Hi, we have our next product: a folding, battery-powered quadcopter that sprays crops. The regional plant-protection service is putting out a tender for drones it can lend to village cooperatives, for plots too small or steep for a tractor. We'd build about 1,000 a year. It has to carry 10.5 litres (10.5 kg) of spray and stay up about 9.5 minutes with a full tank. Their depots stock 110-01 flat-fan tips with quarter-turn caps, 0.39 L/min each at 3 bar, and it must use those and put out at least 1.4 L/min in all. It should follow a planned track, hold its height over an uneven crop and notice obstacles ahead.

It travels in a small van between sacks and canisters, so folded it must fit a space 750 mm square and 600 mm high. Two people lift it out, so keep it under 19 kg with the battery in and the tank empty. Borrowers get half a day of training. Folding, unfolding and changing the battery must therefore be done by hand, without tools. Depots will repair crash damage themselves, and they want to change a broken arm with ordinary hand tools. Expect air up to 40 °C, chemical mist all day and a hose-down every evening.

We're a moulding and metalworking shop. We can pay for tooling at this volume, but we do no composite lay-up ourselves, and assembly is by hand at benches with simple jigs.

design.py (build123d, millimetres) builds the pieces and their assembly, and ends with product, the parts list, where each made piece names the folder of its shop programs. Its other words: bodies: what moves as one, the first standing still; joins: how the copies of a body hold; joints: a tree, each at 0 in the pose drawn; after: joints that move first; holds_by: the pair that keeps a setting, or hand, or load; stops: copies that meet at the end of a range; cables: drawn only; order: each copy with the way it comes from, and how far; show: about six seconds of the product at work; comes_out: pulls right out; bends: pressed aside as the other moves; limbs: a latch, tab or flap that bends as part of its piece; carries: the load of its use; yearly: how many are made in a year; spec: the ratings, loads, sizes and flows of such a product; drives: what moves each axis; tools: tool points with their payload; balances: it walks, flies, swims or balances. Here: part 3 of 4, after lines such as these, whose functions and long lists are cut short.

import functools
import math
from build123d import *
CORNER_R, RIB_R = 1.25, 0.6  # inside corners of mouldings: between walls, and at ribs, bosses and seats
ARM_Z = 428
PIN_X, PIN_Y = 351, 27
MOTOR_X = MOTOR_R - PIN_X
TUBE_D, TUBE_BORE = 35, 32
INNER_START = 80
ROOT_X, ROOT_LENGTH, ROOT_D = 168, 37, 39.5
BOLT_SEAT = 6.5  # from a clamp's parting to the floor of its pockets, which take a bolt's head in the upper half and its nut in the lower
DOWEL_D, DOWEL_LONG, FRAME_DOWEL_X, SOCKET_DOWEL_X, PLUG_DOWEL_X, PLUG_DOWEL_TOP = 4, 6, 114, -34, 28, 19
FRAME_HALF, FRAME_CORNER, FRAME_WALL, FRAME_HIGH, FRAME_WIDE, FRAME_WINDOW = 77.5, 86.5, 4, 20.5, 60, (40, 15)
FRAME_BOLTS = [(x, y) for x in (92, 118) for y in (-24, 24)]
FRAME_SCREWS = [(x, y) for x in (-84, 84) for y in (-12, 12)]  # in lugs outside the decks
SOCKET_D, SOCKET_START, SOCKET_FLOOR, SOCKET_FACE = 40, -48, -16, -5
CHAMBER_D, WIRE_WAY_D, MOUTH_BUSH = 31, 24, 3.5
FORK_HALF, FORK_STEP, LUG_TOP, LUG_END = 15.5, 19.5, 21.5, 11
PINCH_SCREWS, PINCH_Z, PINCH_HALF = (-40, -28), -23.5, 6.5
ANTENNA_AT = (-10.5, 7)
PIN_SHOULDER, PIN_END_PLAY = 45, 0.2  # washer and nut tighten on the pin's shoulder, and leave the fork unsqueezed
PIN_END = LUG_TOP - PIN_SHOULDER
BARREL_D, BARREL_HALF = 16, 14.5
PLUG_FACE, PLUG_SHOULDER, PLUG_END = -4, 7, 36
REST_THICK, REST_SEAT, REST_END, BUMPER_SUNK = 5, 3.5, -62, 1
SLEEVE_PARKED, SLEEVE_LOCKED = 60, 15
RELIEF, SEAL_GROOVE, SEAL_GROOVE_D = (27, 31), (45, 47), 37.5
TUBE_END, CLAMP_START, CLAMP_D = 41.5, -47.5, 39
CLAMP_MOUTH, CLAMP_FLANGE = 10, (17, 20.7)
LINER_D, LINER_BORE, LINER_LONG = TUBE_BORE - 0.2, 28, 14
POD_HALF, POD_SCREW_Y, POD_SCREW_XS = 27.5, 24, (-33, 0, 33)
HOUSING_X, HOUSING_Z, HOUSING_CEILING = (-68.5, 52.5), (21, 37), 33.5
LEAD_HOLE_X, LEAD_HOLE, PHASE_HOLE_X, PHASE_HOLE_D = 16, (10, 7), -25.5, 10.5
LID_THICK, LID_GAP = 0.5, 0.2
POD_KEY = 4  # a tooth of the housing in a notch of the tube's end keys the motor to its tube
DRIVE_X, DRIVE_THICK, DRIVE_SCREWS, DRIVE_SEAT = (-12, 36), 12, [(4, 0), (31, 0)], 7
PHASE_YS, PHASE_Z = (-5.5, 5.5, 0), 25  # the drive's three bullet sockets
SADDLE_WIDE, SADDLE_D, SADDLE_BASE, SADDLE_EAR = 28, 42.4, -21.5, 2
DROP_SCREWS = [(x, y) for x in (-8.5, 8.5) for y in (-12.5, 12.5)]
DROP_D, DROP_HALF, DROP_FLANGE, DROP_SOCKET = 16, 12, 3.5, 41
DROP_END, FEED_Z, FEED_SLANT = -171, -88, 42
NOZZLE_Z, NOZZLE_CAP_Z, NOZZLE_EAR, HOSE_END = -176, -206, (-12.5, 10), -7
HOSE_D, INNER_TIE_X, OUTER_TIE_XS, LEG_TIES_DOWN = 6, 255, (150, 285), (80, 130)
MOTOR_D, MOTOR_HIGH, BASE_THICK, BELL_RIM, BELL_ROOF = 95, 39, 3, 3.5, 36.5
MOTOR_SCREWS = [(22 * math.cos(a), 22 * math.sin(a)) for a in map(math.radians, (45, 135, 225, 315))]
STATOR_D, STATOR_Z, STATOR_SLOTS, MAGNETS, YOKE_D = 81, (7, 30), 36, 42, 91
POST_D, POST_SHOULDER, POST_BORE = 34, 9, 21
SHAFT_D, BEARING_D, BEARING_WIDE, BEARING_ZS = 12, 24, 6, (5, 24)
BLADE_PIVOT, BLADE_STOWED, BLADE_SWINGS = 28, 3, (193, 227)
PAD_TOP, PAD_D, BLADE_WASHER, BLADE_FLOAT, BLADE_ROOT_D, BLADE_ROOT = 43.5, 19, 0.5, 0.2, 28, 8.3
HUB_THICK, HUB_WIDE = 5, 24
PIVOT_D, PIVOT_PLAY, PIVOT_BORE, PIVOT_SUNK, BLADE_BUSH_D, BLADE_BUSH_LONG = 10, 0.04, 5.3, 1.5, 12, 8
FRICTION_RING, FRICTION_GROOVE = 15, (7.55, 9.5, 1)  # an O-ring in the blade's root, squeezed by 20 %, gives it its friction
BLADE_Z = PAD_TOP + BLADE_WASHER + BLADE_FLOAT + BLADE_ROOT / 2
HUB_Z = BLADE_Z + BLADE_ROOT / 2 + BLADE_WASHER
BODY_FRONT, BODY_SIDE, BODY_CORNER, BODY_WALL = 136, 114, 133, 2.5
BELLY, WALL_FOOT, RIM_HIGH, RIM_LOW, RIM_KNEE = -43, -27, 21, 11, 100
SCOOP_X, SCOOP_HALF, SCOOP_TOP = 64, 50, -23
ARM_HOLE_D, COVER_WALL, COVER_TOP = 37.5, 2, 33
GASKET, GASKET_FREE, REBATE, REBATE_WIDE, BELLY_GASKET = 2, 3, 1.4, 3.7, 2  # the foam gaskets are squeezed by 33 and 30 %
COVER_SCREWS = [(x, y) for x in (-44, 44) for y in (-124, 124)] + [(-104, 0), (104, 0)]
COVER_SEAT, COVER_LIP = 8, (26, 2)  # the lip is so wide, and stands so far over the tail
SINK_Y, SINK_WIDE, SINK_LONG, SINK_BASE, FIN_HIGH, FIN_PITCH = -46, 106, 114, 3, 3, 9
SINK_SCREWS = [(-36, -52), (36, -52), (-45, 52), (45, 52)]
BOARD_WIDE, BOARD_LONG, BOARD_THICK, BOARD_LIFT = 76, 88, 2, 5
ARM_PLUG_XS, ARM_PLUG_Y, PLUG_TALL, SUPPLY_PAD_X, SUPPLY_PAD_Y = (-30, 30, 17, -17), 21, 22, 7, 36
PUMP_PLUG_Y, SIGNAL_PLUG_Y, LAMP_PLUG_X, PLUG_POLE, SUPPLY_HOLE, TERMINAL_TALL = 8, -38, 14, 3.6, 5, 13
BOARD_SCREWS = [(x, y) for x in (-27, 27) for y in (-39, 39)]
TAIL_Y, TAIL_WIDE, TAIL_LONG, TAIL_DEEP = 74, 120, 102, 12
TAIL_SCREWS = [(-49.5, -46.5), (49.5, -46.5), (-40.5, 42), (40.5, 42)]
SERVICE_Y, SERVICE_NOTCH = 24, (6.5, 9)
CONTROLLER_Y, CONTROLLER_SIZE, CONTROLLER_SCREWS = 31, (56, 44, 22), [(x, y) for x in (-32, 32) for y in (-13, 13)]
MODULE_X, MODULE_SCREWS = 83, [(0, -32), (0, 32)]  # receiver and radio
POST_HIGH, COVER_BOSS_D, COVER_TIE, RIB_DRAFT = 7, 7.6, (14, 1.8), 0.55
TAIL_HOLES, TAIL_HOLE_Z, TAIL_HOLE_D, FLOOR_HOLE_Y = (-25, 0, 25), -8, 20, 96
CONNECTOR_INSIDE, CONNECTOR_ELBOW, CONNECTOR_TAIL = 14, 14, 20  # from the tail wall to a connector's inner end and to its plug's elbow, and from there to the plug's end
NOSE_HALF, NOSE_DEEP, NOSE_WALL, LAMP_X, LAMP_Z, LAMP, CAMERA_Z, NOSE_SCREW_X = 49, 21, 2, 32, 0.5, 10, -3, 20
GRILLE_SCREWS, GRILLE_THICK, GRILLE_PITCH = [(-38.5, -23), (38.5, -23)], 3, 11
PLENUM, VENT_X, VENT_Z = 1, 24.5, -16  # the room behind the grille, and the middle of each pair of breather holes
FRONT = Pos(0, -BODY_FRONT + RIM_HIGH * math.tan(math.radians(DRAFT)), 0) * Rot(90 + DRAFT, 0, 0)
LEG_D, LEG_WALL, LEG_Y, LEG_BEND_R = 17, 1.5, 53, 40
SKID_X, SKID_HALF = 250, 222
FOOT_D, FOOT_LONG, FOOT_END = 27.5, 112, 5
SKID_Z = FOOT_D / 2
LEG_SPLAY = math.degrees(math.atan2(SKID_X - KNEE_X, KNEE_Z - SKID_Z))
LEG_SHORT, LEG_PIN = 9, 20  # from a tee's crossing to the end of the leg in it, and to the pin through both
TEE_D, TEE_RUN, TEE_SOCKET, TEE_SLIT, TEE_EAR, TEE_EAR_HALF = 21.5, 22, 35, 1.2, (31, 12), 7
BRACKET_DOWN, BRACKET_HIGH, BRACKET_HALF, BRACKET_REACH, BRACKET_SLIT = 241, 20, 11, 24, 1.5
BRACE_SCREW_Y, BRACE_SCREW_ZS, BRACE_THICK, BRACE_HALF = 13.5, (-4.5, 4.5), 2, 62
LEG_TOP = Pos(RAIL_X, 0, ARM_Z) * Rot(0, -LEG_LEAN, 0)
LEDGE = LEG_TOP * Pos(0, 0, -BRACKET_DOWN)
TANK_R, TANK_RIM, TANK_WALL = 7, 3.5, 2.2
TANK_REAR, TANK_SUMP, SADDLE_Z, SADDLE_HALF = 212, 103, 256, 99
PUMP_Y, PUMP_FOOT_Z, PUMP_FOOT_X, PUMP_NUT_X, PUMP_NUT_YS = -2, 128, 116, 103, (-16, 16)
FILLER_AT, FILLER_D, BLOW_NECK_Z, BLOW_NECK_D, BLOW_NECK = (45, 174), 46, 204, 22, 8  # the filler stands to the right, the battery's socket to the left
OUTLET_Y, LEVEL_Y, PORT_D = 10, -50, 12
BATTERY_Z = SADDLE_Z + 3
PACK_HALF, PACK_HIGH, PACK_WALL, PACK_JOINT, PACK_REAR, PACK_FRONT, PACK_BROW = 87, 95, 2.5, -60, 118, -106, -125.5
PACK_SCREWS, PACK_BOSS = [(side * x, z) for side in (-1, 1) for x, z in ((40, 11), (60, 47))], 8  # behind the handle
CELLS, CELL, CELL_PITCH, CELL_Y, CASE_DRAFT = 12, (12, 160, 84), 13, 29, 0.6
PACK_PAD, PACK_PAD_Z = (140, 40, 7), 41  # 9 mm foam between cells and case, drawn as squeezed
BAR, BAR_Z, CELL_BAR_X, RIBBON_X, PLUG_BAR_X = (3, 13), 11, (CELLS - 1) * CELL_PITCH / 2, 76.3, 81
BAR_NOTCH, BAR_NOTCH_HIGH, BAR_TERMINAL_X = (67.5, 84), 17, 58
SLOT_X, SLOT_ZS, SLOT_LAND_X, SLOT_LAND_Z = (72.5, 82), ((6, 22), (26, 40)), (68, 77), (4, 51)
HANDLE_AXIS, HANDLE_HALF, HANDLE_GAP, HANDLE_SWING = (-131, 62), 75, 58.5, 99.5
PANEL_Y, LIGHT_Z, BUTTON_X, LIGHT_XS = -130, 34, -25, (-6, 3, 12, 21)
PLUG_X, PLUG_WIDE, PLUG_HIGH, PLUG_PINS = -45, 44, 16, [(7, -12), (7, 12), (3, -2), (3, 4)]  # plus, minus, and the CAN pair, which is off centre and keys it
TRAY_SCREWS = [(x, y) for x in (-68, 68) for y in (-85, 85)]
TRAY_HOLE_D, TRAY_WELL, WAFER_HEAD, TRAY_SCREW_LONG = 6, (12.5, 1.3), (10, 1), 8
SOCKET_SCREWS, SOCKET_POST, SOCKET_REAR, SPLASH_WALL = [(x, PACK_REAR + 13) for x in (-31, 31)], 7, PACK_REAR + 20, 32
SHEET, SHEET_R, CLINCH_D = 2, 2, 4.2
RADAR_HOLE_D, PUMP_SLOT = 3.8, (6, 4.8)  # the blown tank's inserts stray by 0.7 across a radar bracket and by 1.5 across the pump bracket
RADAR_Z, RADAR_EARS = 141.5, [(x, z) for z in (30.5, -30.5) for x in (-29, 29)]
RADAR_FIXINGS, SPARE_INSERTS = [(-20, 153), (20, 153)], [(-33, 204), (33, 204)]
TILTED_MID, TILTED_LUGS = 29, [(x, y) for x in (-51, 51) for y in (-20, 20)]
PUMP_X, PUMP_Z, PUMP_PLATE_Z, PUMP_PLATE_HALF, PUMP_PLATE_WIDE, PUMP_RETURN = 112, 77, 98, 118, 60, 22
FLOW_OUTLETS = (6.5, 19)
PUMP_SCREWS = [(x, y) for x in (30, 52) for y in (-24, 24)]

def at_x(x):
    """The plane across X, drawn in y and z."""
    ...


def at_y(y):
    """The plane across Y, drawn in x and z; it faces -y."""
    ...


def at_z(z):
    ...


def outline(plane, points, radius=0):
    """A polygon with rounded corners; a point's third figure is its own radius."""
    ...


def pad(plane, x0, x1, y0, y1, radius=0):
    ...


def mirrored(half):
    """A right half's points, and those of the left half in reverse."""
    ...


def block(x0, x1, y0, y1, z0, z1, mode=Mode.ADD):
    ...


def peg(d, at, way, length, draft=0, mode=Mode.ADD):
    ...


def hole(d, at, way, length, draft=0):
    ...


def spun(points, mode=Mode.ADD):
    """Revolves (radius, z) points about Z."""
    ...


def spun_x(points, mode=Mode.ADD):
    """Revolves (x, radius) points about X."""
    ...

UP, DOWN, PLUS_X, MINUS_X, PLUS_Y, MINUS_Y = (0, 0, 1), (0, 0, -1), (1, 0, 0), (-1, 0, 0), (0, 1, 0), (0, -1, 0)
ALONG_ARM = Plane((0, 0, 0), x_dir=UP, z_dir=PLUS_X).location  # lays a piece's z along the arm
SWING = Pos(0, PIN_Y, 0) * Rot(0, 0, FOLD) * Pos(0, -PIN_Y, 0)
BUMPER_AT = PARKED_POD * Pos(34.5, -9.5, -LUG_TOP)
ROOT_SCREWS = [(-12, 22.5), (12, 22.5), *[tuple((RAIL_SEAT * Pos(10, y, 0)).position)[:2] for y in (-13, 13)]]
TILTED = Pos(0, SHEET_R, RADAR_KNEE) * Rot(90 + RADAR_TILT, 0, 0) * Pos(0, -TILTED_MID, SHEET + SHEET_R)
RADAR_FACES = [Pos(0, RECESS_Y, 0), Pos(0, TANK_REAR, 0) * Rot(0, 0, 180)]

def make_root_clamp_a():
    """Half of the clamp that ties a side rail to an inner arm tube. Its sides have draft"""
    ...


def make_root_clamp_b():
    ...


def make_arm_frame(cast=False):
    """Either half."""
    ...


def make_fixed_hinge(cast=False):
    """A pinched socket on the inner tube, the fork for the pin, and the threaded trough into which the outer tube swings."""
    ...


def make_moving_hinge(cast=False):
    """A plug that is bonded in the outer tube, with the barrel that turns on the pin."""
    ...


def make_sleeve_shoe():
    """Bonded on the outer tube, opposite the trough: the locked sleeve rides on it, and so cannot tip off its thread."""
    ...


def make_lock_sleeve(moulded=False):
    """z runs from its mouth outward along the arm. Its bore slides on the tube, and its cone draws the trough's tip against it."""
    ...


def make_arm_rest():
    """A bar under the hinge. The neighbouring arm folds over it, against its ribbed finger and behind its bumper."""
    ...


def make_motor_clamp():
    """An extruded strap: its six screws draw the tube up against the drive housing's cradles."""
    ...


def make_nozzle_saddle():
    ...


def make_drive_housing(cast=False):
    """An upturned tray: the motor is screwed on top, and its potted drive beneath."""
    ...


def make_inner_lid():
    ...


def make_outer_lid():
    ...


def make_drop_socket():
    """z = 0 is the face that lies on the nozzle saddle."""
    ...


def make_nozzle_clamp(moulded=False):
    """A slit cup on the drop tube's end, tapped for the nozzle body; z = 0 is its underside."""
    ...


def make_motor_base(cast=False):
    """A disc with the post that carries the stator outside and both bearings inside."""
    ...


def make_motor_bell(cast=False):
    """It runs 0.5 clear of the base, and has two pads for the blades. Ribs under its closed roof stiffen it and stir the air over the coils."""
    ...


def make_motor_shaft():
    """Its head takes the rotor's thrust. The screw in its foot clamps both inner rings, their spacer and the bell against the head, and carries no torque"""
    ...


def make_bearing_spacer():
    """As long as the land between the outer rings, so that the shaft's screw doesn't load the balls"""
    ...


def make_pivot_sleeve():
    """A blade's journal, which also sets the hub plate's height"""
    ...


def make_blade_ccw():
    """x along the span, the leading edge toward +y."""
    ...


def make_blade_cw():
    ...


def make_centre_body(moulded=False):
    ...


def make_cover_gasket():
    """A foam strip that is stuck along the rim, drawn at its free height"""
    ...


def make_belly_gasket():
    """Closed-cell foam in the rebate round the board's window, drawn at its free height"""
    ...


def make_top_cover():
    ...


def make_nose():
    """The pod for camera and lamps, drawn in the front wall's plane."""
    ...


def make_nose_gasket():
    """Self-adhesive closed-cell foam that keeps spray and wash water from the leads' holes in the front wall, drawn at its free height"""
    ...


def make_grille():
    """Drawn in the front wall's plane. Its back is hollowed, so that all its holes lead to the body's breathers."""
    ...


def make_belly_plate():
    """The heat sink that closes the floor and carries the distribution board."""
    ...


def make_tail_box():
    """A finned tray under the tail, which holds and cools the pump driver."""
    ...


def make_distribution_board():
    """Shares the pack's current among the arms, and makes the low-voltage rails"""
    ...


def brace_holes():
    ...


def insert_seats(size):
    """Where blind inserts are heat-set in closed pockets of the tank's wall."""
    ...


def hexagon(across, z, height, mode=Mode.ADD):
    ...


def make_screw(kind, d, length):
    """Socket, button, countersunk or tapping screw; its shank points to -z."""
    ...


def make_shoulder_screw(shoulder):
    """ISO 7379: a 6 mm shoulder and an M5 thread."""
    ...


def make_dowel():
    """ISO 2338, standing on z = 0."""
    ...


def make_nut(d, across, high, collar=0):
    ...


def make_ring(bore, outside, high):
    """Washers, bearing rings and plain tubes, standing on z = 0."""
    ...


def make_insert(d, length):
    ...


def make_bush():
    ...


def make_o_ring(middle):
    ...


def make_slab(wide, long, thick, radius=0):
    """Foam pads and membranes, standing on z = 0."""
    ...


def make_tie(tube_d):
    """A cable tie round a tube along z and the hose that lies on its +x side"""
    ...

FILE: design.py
def make_grommet(bore, hole_d):
    """A plug-in grommet, its flange on z = 0."""
    with BuildPart() as part:
        spun([(bore / 2, 1.8), (hole_d / 2 + 1.5, 1.8, 0.9), (hole_d / 2 + 1.5, 0), (hole_d / 2, 0), (hole_d / 2, -3.5), (bore / 2, -3.5)])
    return part.part


def make_tube_bush():
    """Guards the leads at an inner tube's mouth; its slit membrane is not drawn"""
    with BuildPart() as part:
        spun([(12, 1.5, 0.7), (17, 1.5), (17, 0), (TUBE_BORE / 2 + 0.15, 0), (TUBE_BORE / 2 + 0.15, -8), (12, -8)])
    return part.part


def make_lead_bush():
    """For three 14 AWG phase leads; it lines the motor's base and the housing's roof."""
    r, long = PHASE_HOLE_D / 2, BASE_THICK + HOUSING_Z[1] - HOUSING_CEILING
    with BuildPart() as part:
        spun([(4.1, 0.8), (r + 0.6, 0.8), (r + 0.6, 0), (r, 0), (r, -long), (4.1, -long)])
    return part.part


def make_mouth_bush():
    """Guards the loom on the edge of a hinge's mouth"""
    r = WIRE_WAY_D / 2
    with BuildPart() as part:
        spun([(r - 2, 0, 1.2), (r + 0.2, 0), (r + 0.2, MOUTH_BUSH), (r - 2, MOUTH_BUSH, 1.2)])
    return part.part


def lead_slot(grow=0):
    """The slot in the top of an outer tube through which the leads rise to the drive, in the pod's coordinates."""
    half_x, half_y = LEAD_HOLE[0] + grow, LEAD_HOLE[1] + grow
    return pad(Plane.XY, LEAD_HOLE_X - half_x, LEAD_HOLE_X + half_x, -half_y, half_y, half_y - 1)


def make_slot_grommet():
    """Lines the slot's carbon edge"""
    with BuildPart() as part:
        extrude(lead_slot(1.2), TUBE_D)
        hole(TUBE_D, (0, 0, 0), PLUS_X, TUBE_END)
        extrude(lead_slot(), TUBE_D)
        peg(TUBE_D + 2, (0, 0, 0), PLUS_X, TUBE_END, mode=Mode.INTERSECT)
        hole(TUBE_BORE - 2, (0, 0, 0), PLUS_X, TUBE_END)
        extrude(lead_slot(-1.2), TUBE_D, mode=Mode.SUBTRACT)
    return part.part


def make_bumper():
    with BuildPart() as part:
        spun([(0, 0), (5, 0), (4.2, -4), (0, -4)])
    return part.part


def make_grooved_pin():
    """ISO 8745: the grooves of its upper half raise ridges that bite into the handle."""
    with BuildPart() as part:
        spun([(0, 0), (1.6, 0), (2, 0.4), (2, 20), (2.04, 24), (2.04, 39.6), (1.6, 40), (0, 40)])
    return part.part


def make_spacer():
    with BuildPart() as part:
        hexagon(5.5, 0, BOARD_LIFT)
        peg(3, (0, 0, 0), DOWN, SINK_BASE)
        hole(3, (0, 0, BOARD_LIFT), DOWN, 4.6)
    return part.part


def make_inner_tube():
    """Along x, in the arm's coordinates."""
    start, end, outside, bore = INNER_START, PIN_X + SOCKET_FLOOR, TUBE_D / 2, TUBE_BORE / 2
    with BuildPart() as part:
        spun_x([(start, bore), (start, outside - 0.5), (start + 1, outside), (end - 1, outside), (end, outside - 0.5), (end, bore)])
        for x in (FRAME_DOWEL_X, PIN_X + SOCKET_DOWEL_X):
            hole(DOWEL_D, (x, 0, 0), UP, TUBE_D)
    return part.part


def make_outer_tube():
    """Along x, from the hinge plug's shoulder."""
    with BuildPart() as part:
        peg(TUBE_D, (PLUG_SHOULDER, 0, 0), PLUS_X, MOTOR_X + TUBE_END - PLUG_SHOULDER)
        hole(TUBE_BORE, (0, 0, 0), PLUS_X, MOTOR_X + TUBE_END)
        extrude(Pos(MOTOR_X, 0, 0) * lead_slot(), 20, mode=Mode.SUBTRACT)
        block(MOTOR_X + TUBE_END - 3.5, MOTOR_X + TUBE_END, -POD_KEY / 2 - 0.1, POD_KEY / 2 + 0.1, 0, 20, Mode.SUBTRACT)
        hole(DOWEL_D, (PLUG_DOWEL_X, 0, 0), PLUS_Y, TUBE_D)
    return part.part


def make_tube_liner():
    """Bonded in an outer tube's end, in the pod's coordinates. Its mouth tapers out to the tube's bore"""
    start, outside, bore = TUBE_END - LINER_LONG, LINER_D / 2, LINER_BORE / 2
    with BuildPart() as part:
        spun_x([(start, bore), (start, outside - 0.4), (start + 0.4, outside), (TUBE_END, outside), (TUBE_END, outside - 0.3), (TUBE_END - 2, bore)])
    return part.part


def make_drop_tube():
    """Its top is chamfered for the round in its socket"""
    top = SADDLE_BASE - DROP_FLANGE
    with BuildPart() as part:
        spun([(DROP_D / 2 - 1, top), (DROP_D / 2 - RIB_R, top), (DROP_D / 2, top - RIB_R), (DROP_D / 2, DROP_END), (DROP_D / 2 - 1, DROP_END)])
        add(feed_line(3.3), mode=Mode.SUBTRACT)
    return part.part


def feed_line(r, bore=0):
    with BuildPart() as part:
        with BuildLine() as path:
            FilletPolyline((0, 0, NOZZLE_Z + HOSE_END), (0, 0, FEED_Z), Vector(0, 0, FEED_Z) + Vector(-1, 0, 1).normalized() * FEED_SLANT, radius=18)
        with BuildSketch(at_z(NOZZLE_Z + HOSE_END)):
            Circle(r)
            if bore:
                Circle(bore, mode=Mode.SUBTRACT)
        sweep(path=path.line)
    return part.part


def make_feed_hose():
    """6 x 4 hose from the push-in union through the drop tube's wall to the nozzle."""
    return feed_line(3, 2)


def make_union():
    with BuildPart() as part:
        spun([(3, -11.5), (6, -11.5), (6, -4), (5, -3), (5, 3), (6, 4), (6, 11.5), (3, 11.5), (3, 2), (2, 2), (2, -2), (3, -2)])
    return part.part


def make_union_collet():
    with BuildPart() as part:
        spun([(3, 0), (4.5, 0), (4.5, 1), (6.2, 1), (6.2, 2.6), (3, 2.6)])
    return part.part


def make_nozzle_body():
    """With a push-in socket above and a diaphragm check valve toward -x; z = 0 is its top shoulder."""
    high, valve = NOZZLE_Z - NOZZLE_CAP_Z, -11
    with BuildPart() as part:
        spun([(0, 5), (5, 5), (5, 0), (6.5, 0), (6.5, -19), (8, -20), (8, -high - 6), (0, -high - 6)])
        peg(17, (7, 0, valve), MINUS_X, 19)
        peg(27, (-10.6, 0, valve), MINUS_X, 12.4)
        with Locations(*[Pos(0, 0, valve) * Rot(60 * k + 30, 0, 0) for k in range(6)]):
            block(-22, -11, -2, 2, 12, 15.2)
        peg(21, (-23, 0, valve), MINUS_X, 3, 20)
        peg(15, (-26, 0, valve), MINUS_X, 10)
        hole(5, (-36, 0, valve), PLUS_X, 3)
        hole(6, (0, 0, 5), DOWN, 5 - HOSE_END)
        hole(4, (0, 0, 5), DOWN, high + 11)
    return part.part


def make_nozzle_cap():
    """Quarter-turn bayonet cap."""
    with BuildPart() as part:
        spun([(8, 0), (12.5, 0, 1), (12, -12), (9.5, -12), (9, -20, 1), (5, -20), (5, -8), (8, -8)])
        for side in (-1, 1):
            extrude(outline(at_x(0), [(side * 9, -1), (side * 12.4, -1), (side * 17, -6), (side * 16.5, -20), (side * 8, -20), (side * 9, -12)]), 1.3, both=True)
    return part.part


def make_nozzle_tip():
    with BuildPart() as part:
        spun([(2, -6), (8, -6), (8, -8), (5, -8), (5, -23), (0.35, -23), (0.35, -21.5), (2, -20)])
        block(-0.6, 0.6, -6, 6, -24, -22, Mode.SUBTRACT)
    return part.part


def make_stator():
    """Laminations, coils and spider as one wound unit"""
    low, high = STATOR_Z
    with BuildPart() as part:
        spun([(POST_D / 2 + 0.02, POST_SHOULDER), (20, POST_SHOULDER), (20, 15), (27, 15), (27, low), (30, low), (30, high), (27, high), (27, 19), (20, 19), (20, high), (POST_D / 2 + 0.02, high)])
        with PolarLocations(0, STATOR_SLOTS):
            block(29.5, 39, -2.3, 2.3, low - 3, high + 3)
            block(39, STATOR_D / 2 - 0.1, -2.9, 2.9, low, high)
    return part.part


def make_magnet_ring():
    low, high = STATOR_Z
    with BuildPart() as part:
        spun([(43.5, low), (YOKE_D / 2 - 0.03, low), (YOKE_D / 2 - 0.03, high), (43.5, high)])
        with PolarLocations(0, MAGNETS):
            block(STATOR_D / 2 + 0.5, 43.6, -2.6, 2.6, low, high)
    return part.part


def make_motor_drive():
    """Its bullet sockets face the free end of the housing, in which the phase leads' slack lies"""
    with BuildPart() as part:
        extrude(pad(at_z(HOUSING_CEILING), *DRIVE_X, -20, 20, 3), -DRIVE_THICK)
        with Locations(*DRIVE_SCREWS):
            hole(3.4, (0, 0, HOUSING_CEILING), DOWN, DRIVE_THICK)
            hole(6.5, (0, 0, HOUSING_CEILING - DRIVE_SEAT), DOWN, DRIVE_THICK)
        for y in PHASE_YS:
            hole(4, (DRIVE_X[0], y, PHASE_Z), PLUS_X, 8)
    return part.part


def make_antenna_post():
    with BuildPart() as part:
        spun([(1.2, -6), (3, -6), (3, 0), (7, 0), (8, 9), (13, 14), (13, 17), (10.5, 18), (10.5, 48, 1.5), (0, 48), (0, 0), (1.2, 0)])
    return part.part


def make_rod_antenna():
    with BuildPart() as part:
        spun([(1.2, -10), (3, -10), (3, 0), (5, 0), (5, 2), (3.4, 2.5), (3.4, 10), (4, 11), (3.8, 88, 3), (0, 88), (0, 0), (1.2, 0)])
    return part.part


def make_module(wide, long, high, screws=()):
    """A cased board with screw ears, standing on z = 0."""
    with BuildPart() as part:
        extrude(pad(Plane.XY, -wide / 2, wide / 2, -long / 2, long / 2, 3), high)
        for x, y in screws:
            peg(10, (x, y, 0), UP, 2)
            hole(3.2, (x, y, 0), UP, 2)
    return part.part


def make_connector(tail_d):
    """A bulkhead socket with its angled plug on."""
    r = TAIL_HOLE_D / 2
    with BuildPart() as part:
        spun([(0, -CONNECTOR_INSIDE), (6, -CONNECTOR_INSIDE), (6, -9), (r, -9), (r, 0), (r + 2, 0), (r + 2, 2), (9, 2), (9, CONNECTOR_ELBOW + 9, 2), (0, CONNECTOR_ELBOW + 9)])
        peg(tail_d, (0, 0, CONNECTOR_ELBOW), MINUS_Y, CONNECTOR_TAIL)
    return part.part


def make_supply_terminal():
    """A soldered M5 stud, with the lead's lug and nut on"""
    with BuildPart() as part:
        spun([(0, -BOARD_THICK), (SUPPLY_HOLE / 2 - 0.05, -BOARD_THICK), (SUPPLY_HOLE / 2 - 0.05, 0), (5, 0), (5, 7), (2.5, 7), (2.5, TERMINAL_TALL), (0, TERMINAL_TALL)])
        hexagon(8, 7, 4)
    return part.part


def make_gap_pad():
    """Leads the converters' heat into the belly plate; drawn as squeezed from 6."""
    with BuildPart() as part:
        block(-33, 33, -33, -11, 0, BOARD_LIFT)
    return part.part


def make_arm_plug():
    """An XT60 socket with its plug in; the bevelled end, which is minus, keys it."""
    with BuildPart() as part:
        extrude(outline(Plane.XY, mirrored([(1.5, -7.9), (4.1, -5), (4.1, 7.9)])), PLUG_TALL)
    return part.part


def make_camera():
    with BuildPart() as part:
        block(-7, 7, -7, 7, -13, 0)
        peg(8, (0, 0, 0), UP, NOSE_WALL + 0.3)
    return part.part


def make_lamp():
    with BuildPart() as part:
        block(-6.5, 6.5, -5.2, 5.2, -6, 0)
        block(-LAMP / 2 + 0.1, LAMP / 2 - 0.1, -LAMP / 2 + 0.1, LAMP / 2 - 0.1, 0, NOSE_WALL)
    return part.part


def make_service_socket():
    with BuildPart() as part:
        block(-TAIL_WIDE / 2 + 0.3, -TAIL_WIDE / 2 + 10, SERVICE_Y - 5.9, SERVICE_Y + 5.9, -9, 0)
        block(-TAIL_WIDE / 2, -TAIL_WIDE / 2 + 7, SERVICE_Y - 4.3, SERVICE_Y + 4.3, -6.2, -2.8, Mode.SUBTRACT)
    return part.part


def eared_case(wide, high, deep):
    """The case of a unit that sits on a radar bracket's upright part; z out of the bracket."""
    extrude(pad(Plane.XY, -wide / 2, wide / 2, -high / 2, high / 2, 5), deep)
    for x, y in RADAR_EARS:
        extrude(pad(Plane.XY, x - 4.5, x + 4.5, y - 5.5 + 2 * (y < 0), y + 4.5 + (y < 0), 3), 3)
        hole(RADAR_HOLE_D if y > 0 else 3.4, (x, y, 0), UP, 3)
    for x, z in RADAR_FIXINGS:
        hole(8, (x, z - RADAR_Z, 0), UP, 2.5)


def make_front_radar():
    with BuildPart() as part:
        eared_case(77, 53, 13)
        extrude(pad(at_z(13), -37, 37, -25, 25, 4), 1.5, taper=20)
        with BuildSketch(at_z(14.5)):  # the window is finely ribbed
            add([Rot(0, 0, 45) * pad(Plane.XY, -45, 45, 3.2 * k - 0.6, 3.2 * k + 0.6) for k in range(-11, 12)])
            RectangleRounded(69, 45, 2, mode=Mode.INTERSECT)
        extrude(amount=-0.3, mode=Mode.SUBTRACT)
        with Locations(*[(x, y) for x in (-39.5, 39.5) for y in (-19, 19)]):
            peg(7, (0, 0, 0), UP, 10)
            hole(3, (0, 0, 10), DOWN, 2)
    return part.part


def make_tilted_radar():
    with BuildPart() as part:
        extrude(pad(Plane.XY, -46, 46, -30, 30, 5), 14)
        chamfer(part.edges().group_by(Axis.Z)[-1], 1.2)
        for x, y in TILTED_LUGS:
            extrude(pad(Plane.XY, x - 5.5, x + 5.5, y - 5.5, y + 5.5, 3), 3)
            hole(3.4, (x, y, 0), UP, 3)
        extrude(pad(at_z(14), -30, 4, -17, 17, 3), -0.3, mode=Mode.SUBTRACT)  # the antenna's window
        peg(7, (-45, 0, 7), MINUS_X, 16)
        for k in range(5):
            peg(8.4, (-48 - 2.6 * k, 0, 7), MINUS_X, 1.3)
    return part.part


def make_flowmeter():
    """Two channels, each with an inlet at the side and two outlets above"""
    with BuildPart() as part:
        eared_case(70, 50, 24)
        for side in (-1, 1):
            extrude(pad(Plane.XY, *sorted((side * 30, side * 52)), -25, -13, 5), 16)
            hole(6, (side * 46, -19, 0), UP, 8)
            for x in FLOW_OUTLETS:
                peg(11, (side * x, 25, 15), PLUS_Y, 8)
                hole(6, (side * x, 33, 15), MINUS_Y, 8)
    return part.part


def make_pump():
    """x runs from the head's outer face to the motor's tail; a port on either side opens toward the tail."""
    top = PUMP_PLATE_Z - PUMP_Z
    with BuildPart() as part:
        peg(40, (0, 0, 0), PLUS_X, 3)
        extrude(pad(at_x(3), -20, 20, -20, 20, 4), 19)
        peg(41, (22, 0, 0), PLUS_X, 32)
        peg(24, (54, 0, 0), PLUS_X, 12)
        block(25, 57, -28, 28, top - 3, top)
        for side in (-1, 1):
            peg(12, (1, side * 24, 0), PLUS_X, 21)
            hole(6, (22, side * 25, 0), MINUS_X, 10)
            hole(4, (1, side * 24, 0), PLUS_X, 3)
        with Locations(*PUMP_SCREWS):
            hole(3.4, (0, 0, top), DOWN, 3)
        spun_x([(8, 0), (8, 3.05), (12, 3.05), (12, 8), (20, 8), (20, 3.05), (27, 3.05), (27, 10.5), (50, 10.5), (50, 3.05), (66, 3.05), (66, 0)], Mode.SUBTRACT)
    return part.part


def make_pump_rotor():
    """Shaft, magnet rotor and the eccentric that works the diaphragm"""
    with BuildPart() as part:
        spun_x([(8.1, 0), (8.1, 3), (28, 3), (28, 10), (49, 10), (49, 3), (65.5, 3), (65.5, 0)])
        peg(12, (13, 0, 1.5), PLUS_X, 6)
    return part.part


def make_outlet():
    """A weld-on sump fitting with a strainer; z = 0 on the tank's underside."""
    with BuildPart() as part:
        spun([(0, 24), (5.8, 24), (5.8, 0), (13, 0), (13, -2.5), (7, -2.5), (7, -20), (0, -20)])
        peg(10, (-15, 0, -14), PLUS_X, 30)
        hole(6, (-15, 0, -14), PLUS_X, 30)
        hole(8, (0, 0, 22), DOWN, 38)
        for z in (4.5, 11, 17.5):
            hole(4, (-6, 0, z), PLUS_X, 12)
    return part.part


def make_level_sensor():
    with BuildPart() as part:
        spun([(0, 24), (5.8, 24, 3), (5.8, 0), (11, 0), (11, -3), (6, -3), (6, -9), (0, -9)])
    return part.part


def make_filler_neck():
    """With a weld flange and a strainer basket. The basket's slots reach up to the tank's roof, so that the air leaves while it fills"""
    r = FILLER_D / 2 - 0.2
    with BuildPart() as part:
        spun([(r - 2, 18), (r + 2.2, 18), (r + 2.2, 3), (30, 3), (30, 0), (r, 0), (r - 3, -35), (0, -35), (0, -34), (r - 4, -34), (r - 2, 0)])
        with Locations((0, 0), *[(11.5 * math.cos(k * math.pi / 3), 11.5 * math.sin(k * math.pi / 3)) for k in range(6)]):
            hole(9, (0, 0, -36), UP, 3)
        with PolarLocations(0, 12):
            block(r - 5, r + 1, -2.5, 2.5, -31, -1, Mode.SUBTRACT)
    return part.part


def make_filler_cap():
    r = FILLER_D / 2 + 2
    with BuildPart() as part:
        spun([(1, 18), (r, 18), (r, 5), (r + 3, 5), (r + 3, 21, 2), (6, 21), (5, 25), (1, 25)])
        with PolarLocations(r + 3, 12):
            peg(5, (0, 0, 5), UP, 13)
    return part.part


def make_neck_plug():
    with BuildPart() as part:
        spun([(0, 2), (BLOW_NECK_D / 2, 2), (BLOW_NECK_D / 2, 0), (BLOW_NECK_D / 2 - TANK_WALL - 0.2, 0), (BLOW_NECK_D / 2 - TANK_WALL - 0.5, -6), (0, -6)])
    return part.part


def make_cell():
    with BuildPart() as part:
        extrude(pad(Plane.XY, -CELL[0] / 2, CELL[0] / 2, -CELL[1] / 2, CELL[1] / 2, 2), CELL[2])
    return part.part


def make_management_board():
    """The bars are bolted to the two terminal blocks at its lower corners, under caps"""
    with BuildPart() as part:
        extrude(pad(at_y(PACK_JOINT), -53, 53, 19, 72, 3), 14)
        for side in (-1, 1):
            extrude(pad(at_y(PACK_JOINT), *sorted((side * 47, side * BAR_TERMINAL_X)), 3.5, 23, 1), 27)
    return part.part


def make_light(wide, high):
    """A lit key or a lamp behind the pack's panel; z from the panel's back to its front."""
    with BuildPart() as part:
        block(-wide / 2 - 1.5, wide / 2 + 1.5, -high / 2 - 1.5, high / 2 + 1.5, -4, 0)
        extrude(pad(Plane.XY, -wide / 2, wide / 2, -high / 2, high / 2, 1), PACK_WALL)
    return part.part


def make_battery_plug():
    """Its two flanges straddle the case's wall, and its live contacts lie deep in its nose."""
    half, low, high = PLUG_WIDE / 2, PACK_WALL, PACK_WALL + PLUG_HIGH
    with BuildPart() as part:
        for start, end in ((-7, -2.9), (0.2, 2.2)):
            block(-half - 3, half + 3, PACK_REAR + start, PACK_REAR + end, low, high + 2)
        block(-half, half, PACK_REAR - 3, PACK_REAR + 1, low, high)
        block(3 - half, half - 3, PACK_REAR + 2, PACK_REAR + 13, low + 2, high - 2)
        chamfer(part.edges().group_by(Axis.Y)[-1], 1.2)
        for d, x in PLUG_PINS:
            hole(d + 0.1, (x, PACK_REAR + 13, (low + high) / 2), MINUS_Y, 12)
    return part.part


def make_battery_socket():
    half, low, high = PLUG_WIDE / 2, PACK_WALL, PACK_WALL + PLUG_HIGH
    with BuildPart() as part:
        block(-25, 25, PACK_REAR + 2.5, SOCKET_REAR, 0, 22)
        for x, y in SOCKET_SCREWS:
            block(x - 6.5, x + 6.5, y - 5, y + 5, SOCKET_POST, SOCKET_POST + 2.5)
            hole(3.4, (x, y, SOCKET_POST), UP, 3)
        block(2.7 - half, half - 2.7, PACK_REAR, PACK_REAR + 13.5, low + 1.7, high - 1.7, Mode.SUBTRACT)
        for d, x in PLUG_PINS:
            peg(d, (x, PACK_REAR + 13.5, (low + high) / 2), MINUS_Y, 10)
    return part.part

# ---------------------------------------------------------------- where the copies sit

def on(frames, *seats):
    return [frame * seat for frame in frames for seat in seats]


def at(points, z, turn=Location()):
    return [Pos(x, y, z) * turn for x, y in points]


HERE, FLIP, TO_X, TO_Y, TO_FRONT = Location(), Rot(180, 0, 0), Rot(0, 90, 0), Rot(-90, 0, 0), Rot(90, 0, 0)
BODY, PACK, SIDES = Pos(0, 0, ARM_Z), Pos(0, 0, BATTERY_Z), [HERE, Rot(0, 0, 180)]
NOSE, BACK = BODY * FRONT, BODY * SIDES[1] * FRONT
CONNECTORS = [BACK * Pos(x, TAIL_HOLE_Z, 0) for x in TAIL_HOLES]  # minus, plus and harness
ARMS = [BODY * Rot(0, 0, 225 + 90 * k) for k in range(4)]
ROOTS = [arm * Pos(ROOT_X, 0, 0) * Rot(180 * (k % 2), 0, 0) for k, arm in enumerate(ARMS)]
HINGES = on(ARMS, Pos(PIN_X, 0, 0))
ROOT_BOLTS = [arm * Pos(ROOT_X + x, y * (-1) ** k, 0) for k, arm in enumerate(ARMS) for x, y in ROOT_SCREWS]
OUTERS = on(HINGES, SWING)
SLEEVES = on(OUTERS, Pos(SLEEVE_PARKED, 0, 0) * ALONG_ARM)
PODS = on(OUTERS, Pos(MOTOR_X, 0, 0))
MOTORS = on(PODS, Pos(0, 0, HOUSING_Z[1]))
UNIONS = on(PODS, Pos(0, 0, FEED_Z) * Rot(0, -45, 0) * Pos(0, 0, FEED_SLANT + 2))
BLADES = [Pos(0, side * BLADE_PIVOT, BLADE_Z) * Rot(0, 0, 180 + side * BLADE_STOWED) for side in (-1, 1)]
PIVOTS = [(0, -BLADE_PIVOT), (0, BLADE_PIVOT)]
BLADE_ROOTS = on(MOTORS, *BLADES)
LEG_YS = (-LEG_Y, LEG_Y)
# The top of the leg under each arm.
ARM_LEGS = [SIDES[side] * LEG_TOP * Pos(0, y, 0) for side, y in ((1, LEG_Y), (0, -LEG_Y), (0, LEG_Y), (1, -LEG_Y))]
TEES = on(SIDES, *[LEG_TOP * Pos(0, y, 0) * TO_X for y in LEG_YS], *[Pos(SKID_X, y, SKID_Z) * Rot(0, -90 - LEG_SPLAY, 0) * FLIP for y in LEG_YS])
TEE_BOLTS = [(TEE_EAR[0], -TEE_EAR[1]), TEE_EAR]
BRACES = on(SIDES, LEDGE * Pos(BRACKET_HALF, 0, -BRACKET_HIGH / 2) * Plane.YZ.location)
UPRIGHTS = on(RADAR_FACES, Pos(0, -SHEET, RADAR_Z) * TO_FRONT)
PUMPS = [Pos(0, PUMP_Y, PUMP_Z) * side * Pos(-PUMP_X, 0, 0) for side in SIDES]
SINK, TAIL = BODY * Pos(0, SINK_Y, BELLY), BODY * Pos(0, TAIL_Y, BELLY)
CONTROLLER = BODY * Pos(0, CONTROLLER_Y, BELLY + BODY_WALL + POST_HIGH)
MODULES = [BODY * Pos(x, 0, SCOOP_TOP + BODY_WALL + POST_HIGH) for x in (-MODULE_X, MODULE_X)]
PANEL = PACK * Pos(0, PANEL_Y + PACK_WALL, LIGHT_Z) * TO_FRONT
CELL_XS = [(k - (CELLS - 1) / 2) * CELL_PITCH for k in range(CELLS)]
STACK = PACK * Pos(0, CELL_Y, 0)
# Foam on both sides, both ends and the top of the cells.
PACK_PADS = [STACK * Rot(0, 0, turn) * Pos(0, -reach, PACK_PAD_Z) * TO_FRONT for reach, turns in ((CELL_BAR_X + CELL[0] / 2, (-90, 90)), (CELL[1] / 2, (0, 180))) for turn in turns]
PACK_PADS += [STACK * Pos(0, y, PACK_WALL + CELL[2]) for y in (-40, 40)]

SEATS = {
    "Centre body": [BODY],
    "Cover insert": on([BODY], *at(COVER_SCREWS, COVER_SEAT)),
    "Cover gasket": [BODY],
    "Top cover": [BODY],
    "Cover screw": on([BODY], *at(COVER_SCREWS, COVER_SEAT + COVER_WALL)),
    "Nose": [NOSE],
    "Nose gasket": [NOSE * Pos(0, 0, GASKET - GASKET_FREE)],
    "Camera": [NOSE * Pos(0, CAMERA_Z, NOSE_DEEP - NOSE_WALL)],
    "Lamp": on([NOSE], *at([(-LAMP_X, LAMP_Z), (LAMP_X, LAMP_Z)], NOSE_DEEP - 2 - NOSE_WALL)),
    "Nose screw": on([NOSE], *at([(-NOSE_SCREW_X, 0), (NOSE_SCREW_X, 0)], -BODY_WALL, FLIP)),
    "Grille": [NOSE],
    "Grille screw": on([NOSE], *at(GRILLE_SCREWS, GRILLE_THICK)),
    "Vent patch": on([NOSE], *at([(-VENT_X, VENT_Z), (VENT_X, VENT_Z)], -BODY_WALL, FLIP)),
    "Belly gasket": [SINK * Pos(0, 0, REBATE - BELLY_GASKET)],
    "Belly plate": [SINK],
    "Gap pad": [SINK],
    "Belly screw": on([SINK], *at(SINK_SCREWS, -SINK_BASE, FLIP)),
    "Board spacer": on([SINK], *at(BOARD_SCREWS, 0)),
    "Distribution board": [SINK * Pos(0, 0, BOARD_LIFT)],
    "Arm plug": on([SINK], *at([(x, ARM_PLUG_Y) for x in ARM_PLUG_XS], BOARD_LIFT + BOARD_THICK)),
    "Supply terminal": on([SINK], *at([(-SUPPLY_PAD_X, SUPPLY_PAD_Y), (SUPPLY_PAD_X, SUPPLY_PAD_Y)], BOARD_LIFT + BOARD_THICK)),
    "Board screw": on([SINK], *at(BOARD_SCREWS, BOARD_LIFT + BOARD_THICK)),
    "Tail box": [TAIL],
    "Pump driver": [TAIL * Pos(0, 0, 2 - TAIL_DEEP)],
    "Service socket": [TAIL],
    "Tail screw": on([TAIL], *at(TAIL_SCREWS, -TAIL_DEEP, FLIP)),
    "Flight controller": [CONTROLLER],
    "RTK receiver": MODULES[:1],
    "Radio": MODULES[1:],
    "Module screw": on([CONTROLLER], *at(CONTROLLER_SCREWS, 2)) + on(MODULES, *at(MODULE_SCREWS, 2)),
    "Tail grommet": [BODY * Pos(0, FLOOR_HOLE_Y, BELLY + BODY_WALL)],
    "Supply connector": CONNECTORS[:2],
    "Harness connector": CONNECTORS[2:],
    "Connector nut": on(CONNECTORS, Pos(0, 0, -BODY_WALL) * FLIP),
    "Arm grommet": on(ARMS, Pos(BODY_CORNER - 0.2, 0, 0) * TO_X),
    "Inner tube": ARMS,
    "Tube bush": on(ARMS, Pos(INNER_START, 0, 0) * TO_X * FLIP),
    "Arm frame": [BODY * FLIP, BODY],
    "Frame bolt": on(ARMS, *at(FRAME_BOLTS, BOLT_SEAT)),
    "Frame nut": on(ARMS, *at(FRAME_BOLTS, -BOLT_SEAT, FLIP)),
    "Frame screw": on([BODY], *at(FRAME_SCREWS, SCOOP_TOP, FLIP)),
    "Frame dowel": on(ARMS, Pos(FRAME_DOWEL_X, 0, FRAME_HIGH - DOWEL_LONG)),
    "Root clamp A": ROOTS,
    "Root clamp B": ROOTS,
    "Root screw": on(ROOT_BOLTS, Pos(0, 0, BOLT_SEAT)),
    "Root nut": on(ROOT_BOLTS, Pos(0, 0, -BOLT_SEAT) * FLIP),
    "Fixed hinge": HINGES,
    "Socket dowel": on(HINGES, Pos(SOCKET_DOWEL_X, 0, LUG_TOP - DOWEL_LONG)),
    "Socket bush": on(HINGES, Pos(SOCKET_FACE - MOUTH_BUSH, 0, 0) * TO_X),
    "Pinch screw": on(HINGES, *[Pos(x, PINCH_HALF + 0.03, PINCH_Z) * TO_Y for x in PINCH_SCREWS]),
    "Hinge screw": on(HINGES, Pos(0, PIN_Y, LUG_TOP)),
    "Arm rest": HINGES,

    "Bumper": on(HINGES, BUMPER_AT * Pos(0, 0, -BUMPER_SUNK) * FLIP),
    "Hinge washer": on(HINGES, Pos(0, PIN_Y, PIN_END) * FLIP),
    "Hinge nut": on(HINGES, Pos(0, PIN_Y, PIN_END - 1) * FLIP),
    "RTK antenna": on(HINGES[::2], Pos(*ANTENNA_AT, LUG_TOP)),
    "Compass": on(HINGES[1::2], Pos(*ANTENNA_AT, LUG_TOP)),
    "Rod antenna": on(HINGES, Pos(*ANTENNA_AT, -LUG_TOP - REST_SEAT) * FLIP),
    "Moving hinge": OUTERS,
    "Hinge bush": on(OUTERS, Pos(0, PIN_Y, BARREL_HALF), Pos(0, PIN_Y, -BARREL_HALF) * FLIP),
    "Outer tube": OUTERS,
    "Tube liner": PODS,
    "Plug bush": on(OUTERS, Pos(PLUG_FACE - 0.2, 0, 0) * TO_X),
    "Sleeve shoe": OUTERS,
    "Plug dowel": on(OUTERS, Pos(PLUG_DOWEL_X, PLUG_DOWEL_TOP - DOWEL_LONG, 0) * TO_Y),
    "Slot grommet": PODS,
    "Inner tie": on(ARMS, Pos(INNER_TIE_X, 0, 0) * TO_X),
    "Outer tie": on(OUTERS, *[Pos(x, 0, 0) * TO_X for x in OUTER_TIE_XS]),
    "Lock sleeve": SLEEVES,
    "Sleeve ring": on(SLEEVES, Pos(0, 0, sum(SEAL_GROOVE) / 2)),
    "Motor clamp": PODS,
    "Nozzle saddle": PODS,
    "Drive housing": PODS,
    "Inner lid": on(PODS, Pos(0, 0, HOUSING_Z[0] - LID_THICK)),
    "Outer lid": on(PODS, Pos(0, 0, HOUSING_Z[0] - LID_THICK)),
    "Motor drive": PODS,
    "Drive screw": on(PODS, *at(DRIVE_SCREWS, HOUSING_CEILING - DRIVE_SEAT, FLIP)),
    "Clamp screw": on(PODS, *at([(x, y) for x in POD_SCREW_XS if x for y in (-POD_SCREW_Y, POD_SCREW_Y)], CLAMP_FLANGE[0], FLIP)),
    "Saddle screw": on(PODS, *at([(0, -POD_SCREW_Y), (0, POD_SCREW_Y)], CLAMP_FLANGE[0] - SADDLE_EAR, FLIP)),
    "Drop socket": on(PODS, Pos(0, 0, SADDLE_BASE)),
    "Drop screw": on(PODS, *at(DROP_SCREWS, SADDLE_BASE - DROP_FLANGE, FLIP)),
    "Drop tube": PODS,
    "Nozzle clamp": on(PODS, Pos(0, 0, NOZZLE_Z)),
    "Nozzle bolt": on(PODS, Pos(NOZZLE_EAR[0], -4, NOZZLE_Z + NOZZLE_EAR[1]) * TO_FRONT),
    "Nozzle nut": on(PODS, Pos(NOZZLE_EAR[0], 4, NOZZLE_Z + NOZZLE_EAR[1]) * TO_Y * Rot(0, 0, 90)),
    "Nozzle body": on(PODS, Pos(0, 0, NOZZLE_Z)),
    "Nozzle tip": on(PODS, Pos(0, 0, NOZZLE_CAP_Z)),
    "Nozzle cap": on(PODS, Pos(0, 0, NOZZLE_CAP_Z)),
    "Feed hose": PODS,
    "Union": UNIONS,
    "Union collet": on(UNIONS, Pos(0, 0, 11.5), Pos(0, 0, -11.5) * FLIP),
    "Motor base": MOTORS,
    "Motor screw": on(PODS, *at(MOTOR_SCREWS, HOUSING_CEILING, FLIP)),
    "Lead bush": on(MOTORS, Pos(PHASE_HOLE_X, 0, BASE_THICK)),
    "Stator": MOTORS,
    "Bearing outer ring": on(MOTORS, *[Pos(0, 0, z) for z in BEARING_ZS]),
    "Bearing inner ring": on(MOTORS, *[Pos(0, 0, z) for z in BEARING_ZS]),
    "Bearing spacer": on(MOTORS, Pos(0, 0, BEARING_ZS[0] + BEARING_WIDE)),
    "Motor bell": MOTORS,
    "Magnet ring": MOTORS,
    "Motor shaft": MOTORS,
    "Shaft washer": on(MOTORS, Pos(0, 0, BEARING_ZS[0]) * FLIP),
    "Shaft screw": on(MOTORS, Pos(0, 0, BEARING_ZS[0] - 1.2) * FLIP),
    "Pivot sleeve": on(MOTORS, *at(PIVOTS, PAD_TOP - PIVOT_SUNK)),
    "Blade washer": on(MOTORS, *at(PIVOTS, PAD_TOP), *at(PIVOTS, HUB_Z - BLADE_WASHER)),
    "Blade CW": on(MOTORS[::2], *BLADES),
    "Blade CCW": on(MOTORS[1::2], *BLADES),
    "Blade bush": on(BLADE_ROOTS, Pos(0, 0, -BLADE_BUSH_LONG / 2)),
    "Friction ring": on(BLADE_ROOTS, Pos(0, 0, (FRICTION_GROOVE[2] - BLADE_FLOAT - BLADE_ROOT) / 2)),
    "Hub plate": on(MOTORS, Pos(0, 0, HUB_Z)),
    "Hub washer": on(MOTORS, *at(PIVOTS, HUB_Z + HUB_THICK)),
    "Blade screw": on(MOTORS, *at(PIVOTS, HUB_Z + HUB_THICK + 1)),
    "Rail": on(SIDES, LEG_TOP),
    "Leg": on(SIDES, *[LEG_TOP * Pos(0, y, -LEG_SHORT) for y in LEG_YS]),
    "Skid": on(SIDES, Pos(SKID_X, 0, SKID_Z) * Rot(0, -LEG_SPLAY, 0)),
    "Tee": TEES,
    "Leg pin": on(TEES, Pos(LEG_PIN, 0, -10)),
    "Run pin": on(TEES, Pos(0, 0, -10)),
    "Leg tie": on(SIDES, *[LEG_TOP * Pos(0, y, -down) * Rot(0, 0, 180) for y in LEG_YS for down in LEG_TIES_DOWN]),
    "Tee bolt": on(TEES, *at(TEE_BOLTS, TEE_EAR_HALF - 2.5)),
    "Tee nut": on(TEES, *at(TEE_BOLTS, 2.5 - TEE_EAR_HALF, FLIP)),
    "Foot": on(SIDES, Pos(SKID_X, -SKID_HALF - FOOT_END, SKID_Z) * TO_Y, Pos(SKID_X, SKID_HALF + FOOT_END, SKID_Z) * TO_FRONT),
    "Tank bracket": on(SIDES, LEDGE * Pos(0, -LEG_Y, -BRACKET_HIGH / 2), LEDGE * Pos(0, LEG_Y, -BRACKET_HIGH / 2) * FLIP),
    "Brace": BRACES,
    "Brace screw": on(BRACES, *at([(x, y) for d, x, y in brace_holes()[:4]], BRACE_THICK)),
    "Tank screw": on(SIDES, *[LEDGE * Pos(-BRACKET_REACH, y, -BRACKET_HIGH) * FLIP for y in LEG_YS]),
    "Tank": [HERE],
    "Tank insert M3": insert_seats(3),
    "Tank insert M4": insert_seats(4),
    "Filler neck": [Pos(*FILLER_AT, SADDLE_Z)],
    "Filler cap": [Pos(*FILLER_AT, SADDLE_Z)],
    "Neck plug": [Pos(0, TANK_REAR + BLOW_NECK, BLOW_NECK_Z) * TO_Y],
    "Outlet": [Pos(0, OUTLET_Y, TANK_SUMP)],
    "Level sensor": [Pos(0, LEVEL_Y, TANK_SUMP)],
    "Pump bracket": [Pos(0, PUMP_Y, PUMP_PLATE_Z)],
    "Pump nut": on(PUMPS, *at(PUMP_SCREWS, PUMP_PLATE_Z - PUMP_Z + SHEET)),
    "Bracket screw": at([(x, PUMP_Y + y) for x in (-PUMP_NUT_X, PUMP_NUT_X) for y in PUMP_NUT_YS], PUMP_FOOT_Z - SHEET, FLIP),
    "Pump": PUMPS,
    "Pump rotor": PUMPS,
    "Pump screw": on(PUMPS, *at(PUMP_SCREWS, PUMP_PLATE_Z - PUMP_Z - 3, FLIP)),
    "Radar bracket": RADAR_FACES,
    "Radar nut": [seat for face, upright in zip(RADAR_FACES, UPRIGHTS) for seat in on([upright], *at(RADAR_EARS[2:], -SHEET, FLIP)) + on([face * TILTED], *at(TILTED_LUGS, -SHEET, FLIP))],
    "Fixing screw": on(UPRIGHTS, *at([(x, z - RADAR_Z) for x, z in RADAR_FIXINGS], 0)),
    "Front radar": UPRIGHTS[:1],
    "Flowmeter": UPRIGHTS[1:],
    "Ear screw": on(UPRIGHTS, *at(RADAR_EARS[:2], 3)),
    "Tilted radar": [RADAR_FACES[0] * TILTED, RADAR_FACES[1] * TILTED * Rot(0, 0, 180)],
    "Radar screw": on(UPRIGHTS, *at(RADAR_EARS[2:], 3)) + on(on(RADAR_FACES, TILTED), *at(TILTED_LUGS, 3)),
    "Battery tray": [PACK],
    "Tray screw": on([PACK], *at(TRAY_SCREWS, -TRAY_WELL[1])),
    "Battery socket": [PACK * Pos(PLUG_X, 0, 0)],
    "Socket screw": on([PACK * Pos(PLUG_X, 0, 0)], *at(SOCKET_SCREWS, SOCKET_POST + 2.5)),
    "Battery case": [PACK],
    "Battery floor": [PACK],
    "Battery front": [PACK],
    "Pack insert": [PACK * Pos(x, PACK_JOINT - PACK_BOSS, z) * TO_FRONT for x, z in PACK_SCREWS],
    "Pack screw": [PACK * Pos(x, PACK_JOINT - PACK_BOSS - PACK_WALL, z) * TO_FRONT for x, z in PACK_SCREWS],
    "Cell": [STACK * Pos(x, 0, PACK_WALL) for x in CELL_XS],
    "Cell pad": [STACK * Pos(x + CELL_PITCH / 2, 0, PACK_WALL) for x in CELL_XS[:-1]],
    "Pack pad": PACK_PADS,
    "Bar seal": [PACK * Pos(0, PACK_JOINT + PACK_WALL / 2, 0) * side * Pos(0, PACK_WALL / 2, 0) * TO_FRONT for side in SIDES],
    "Slot patch": [PACK * Pos(side * sum(SLOT_X) / 2, PACK_FRONT + PACK_WALL, (SLOT_ZS[0][0] + SLOT_ZS[1][1]) / 2) * TO_Y for side in (-1, 1)],
    "Management board": [PACK],
    "Battery plug": [PACK * Pos(PLUG_X, 0, 0)],
    "Power key": [PANEL * Pos(BUTTON_X, 0, 0)],
    "Charge lamp": [PANEL * Pos(x, 0, 0) for x in LIGHT_XS],
    "Battery handle": [PACK],
    "Handle pin": [PACK * Pos(side * (HANDLE_HALF - 40), *HANDLE_AXIS) * Rot(0, 90 * side, 0) for side in (-1, 1)],
}


def copies(name, piece):
    return [seat * piece for seat in SEATS[name]]


if __name__ == "__main__":
    assembly = Compound(children=[
        *copies("Centre body", make_centre_body()),  # Centre body
        *copies("Cover insert", make_insert(3, 6)),  # Cover insert
        *copies("Cover gasket", make_cover_gasket()),  # Cover gasket
        *copies("Top cover", make_top_cover()),  # Top cover
        *copies("Cover screw", make_screw("ISO4762", 3, 8)),  # Cover screw
        *copies("Nose", make_nose()),  # Nose
        *copies("Nose gasket", make_nose_gasket()),  # Nose gasket
        *copies("Camera", make_camera()),  # Camera
        *copies("Lamp", make_lamp()),  # Lamp
        *copies("Nose screw", make_screw("TAPPING", 2.9, 13)),  # Nose screw
        *copies("Grille", make_grille()),  # Grille
        *copies("Grille screw", make_screw("TAPPING", 2.2, 9.5)),  # Grille screw
        *copies("Vent patch", make_slab(22, 12, 0.3, 5)),  # Vent patch
        *copies("Belly gasket", make_belly_gasket()),  # Belly gasket
        *copies("Belly plate", make_belly_plate()),  # Belly plate
        *copies("Gap pad", make_gap_pad()),  # Gap pad
        *copies("Belly screw", make_screw("TAPPING", 2.9, 9.5)),  # Belly screw
        *copies("Board spacer", make_spacer()),  # Board spacer
        *copies("Distribution board", make_distribution_board()),  # Distribution board
        *copies("Arm plug", make_arm_plug()),  # Arm plug
        *copies("Supply terminal", make_supply_terminal()),  # Supply terminal
        *copies("Board screw", make_screw("ISO4762", 3, 6)),  # Board screw
        *copies("Tail box", make_tail_box()),  # Tail box
        *copies("Pump driver", make_module(76, 56, 7)),  # Pump driver
        *copies("Service socket", make_service_socket()),  # Service socket
        *copies("Tail screw", make_screw("TAPPING", 2.9, 19)),  # Tail screw
        *copies("Flight controller", make_module(*CONTROLLER_SIZE, CONTROLLER_SCREWS)),  # Flight controller
        *copies("RTK receiver", make_module(32, 56, 14, MODULE_SCREWS)),  # RTK receiver
        *copies("Radio", make_module(32, 56, 16, MODULE_SCREWS)),  # Radio
        *copies("Module screw", make_screw("TAPPING", 2.9, 9.5)),  # Module screw
        *copies("Tail grommet", make_grommet(TAIL_HOLE_D - 2, TAIL_HOLE_D)),  # Tail grommet
        *copies("Supply connector", make_connector(12)),  # Supply connector
        *copies("Harness connector", make_connector(16)),  # Harness connector
        *copies("Connector nut", make_ring(TAIL_HOLE_D, TAIL_HOLE_D + 4, 4)),  # Connector nut
        *copies("Arm grommet", make_grommet(TUBE_D - 0.8, ARM_HOLE_D)),  # Arm grommet
        *copies("Inner tube", make_inner_tube()),  # Inner tube
        *copies("Tube bush", make_tube_bush()),  # Tube bush
        *copies("Arm frame", make_arm_frame()),  # Arm frame
        *copies("Frame bolt", make_screw("ISO4762", 4, 20)),  # Frame bolt
        *copies("Frame nut", make_nut(4, 7, 3.2, 1.8)),  # Frame nut
        *copies("Frame screw", make_screw("ISO7380", 3, 8)),  # Frame screw
        *copies("Frame dowel", make_dowel()),  # Frame dowel
        *copies("Root clamp A", make_root_clamp_a()),  # Root clamp A
        *copies("Root clamp B", make_root_clamp_b()),  # Root clamp B
        *copies("Root screw", make_screw("ISO4762", 4, 20)),  # Root screw
        *copies("Root nut", make_nut(4, 7, 3.2, 1.8)),  # Root nut
        *copies("Fixed hinge", make_fixed_hinge()),  # Fixed hinge
        *copies("Socket dowel", make_dowel()),  # Socket dowel
        *copies("Socket bush", make_mouth_bush()),  # Socket bush
        *copies("Pinch screw", make_screw("ISO4762", 3, 12)),  # Pinch screw
        *copies("Hinge screw", make_shoulder_screw(PIN_SHOULDER)),  # Hinge screw
        *copies("Arm rest", make_arm_rest()),  # Arm rest
        *copies("Bumper", make_bumper()),  # Bumper
        *copies("Hinge washer", make_ring(5.3, 10, 1)),  # Hinge washer
        *copies("Hinge nut", make_nut(5, 8, 4.7, 1.5)),  # Hinge nut
        *copies("RTK antenna", make_antenna_post()),  # RTK antenna
        *copies("Compass", make_antenna_post()),  # Compass
        *copies("Rod antenna", make_rod_antenna()),  # Rod antenna
        *copies("Moving hinge", make_moving_hinge()),  # Moving hinge
        *copies("Hinge bush", make_bush()),  # Hinge bush
        *copies("Outer tube", make_outer_tube()),  # Outer tube
        *copies("Tube liner", make_tube_liner()),  # Tube liner
        *copies("Plug bush", make_mouth_bush()),  # Plug bush
        *copies("Sleeve shoe", make_sleeve_shoe()),  # Sleeve shoe
        *copies("Plug dowel", make_dowel()),  # Plug dowel
        *copies("Slot grommet", make_slot_grommet()),  # Slot grommet
        *copies("Inner tie", make_tie(TUBE_D)),  # Inner tie
        *copies("Outer tie", make_tie(TUBE_D)),  # Outer tie
        *copies("Lock sleeve", make_lock_sleeve()),  # Lock sleeve
        *copies("Sleeve ring", make_o_ring((TUBE_D + SEAL_GROOVE_D) / 2)),  # Sleeve ring
        *copies("Motor clamp", make_motor_clamp()),  # Motor clamp
        *copies("Nozzle saddle", make_nozzle_saddle()),  # Nozzle saddle
        *copies("Drive housing", make_drive_housing()),  # Drive housing
        *copies("Inner lid", make_inner_lid()),  # Inner lid
        *copies("Outer lid", make_outer_lid()),  # Outer lid
        *copies("Motor drive", make_motor_drive()),  # Motor drive
        *copies("Drive screw", make_screw("ISO4762", 3, 10)),  # Drive screw
        *copies("Clamp screw", make_screw("ISO4762", 3, 10)),  # Clamp screw
        *copies("Saddle screw", make_screw("ISO4762", 3, 12)),  # Saddle screw
        *copies("Drop socket", make_drop_socket()),  # Drop socket
        *copies("Drop screw", make_screw("ISO4762", 2.5, 8)),  # Drop screw
        *copies("Drop tube", make_drop_tube()),  # Drop tube
        *copies("Nozzle clamp", make_nozzle_clamp()),  # Nozzle clamp
        *copies("Nozzle bolt", make_screw("ISO4762", 3, 12)),  # Nozzle bolt
        *copies("Nozzle nut", make_nut(3, 5.5, 2.4, 1.6)),  # Nozzle nut
        *copies("Nozzle body", make_nozzle_body()),  # Nozzle body
        *copies("Nozzle tip", make_nozzle_tip()),  # Nozzle tip
        *copies("Nozzle cap", make_nozzle_cap()),  # Nozzle cap
        *copies("Feed hose", make_feed_hose()),  # Feed hose
        *copies("Union", make_union()),  # Union
        *copies("Union collet", make_union_collet()),  # Union collet
        *copies("Motor base", make_motor_base()),  # Motor base
        *copies("Motor screw", make_screw("ISO10642", 4, 10)),  # Motor screw
        *copies("Lead bush", make_lead_bush()),  # Lead bush
        *copies("Stator", make_stator()),  # Stator
        *copies("Bearing outer ring", make_ring(16.4, BEARING_D, BEARING_WIDE)),  # Bearing outer ring
        *copies("Bearing inner ring", make_ring(SHAFT_D, 15.8, BEARING_WIDE)),  # Bearing inner ring
        *copies("Bearing spacer", make_bearing_spacer()),  # Bearing spacer
        *copies("Motor bell", make_motor_bell()),  # Motor bell
        *copies("Magnet ring", make_magnet_ring()),  # Magnet ring
        *copies("Motor shaft", make_motor_shaft()),  # Motor shaft
        *copies("Shaft washer", make_ring(5.3, 15, 1.2)),  # Shaft washer
        *copies("Shaft screw", make_screw("ISO7380", 5, 10)),  # Shaft screw
        *copies("Pivot sleeve", make_pivot_sleeve()),  # Pivot sleeve
        *copies("Blade washer", make_ring(PIVOT_D + 0.1, 20, BLADE_WASHER)),  # Blade washer
        *copies("Blade CW", make_blade_cw()),  # Blade CW
        *copies("Blade CCW", make_blade_ccw()),  # Blade CCW
        *copies("Blade bush", make_ring(PIVOT_D, BLADE_BUSH_D + 0.08, BLADE_BUSH_LONG)),  # Blade bush
        *copies("Friction ring", make_o_ring(FRICTION_RING + 1.5)),  # Friction ring
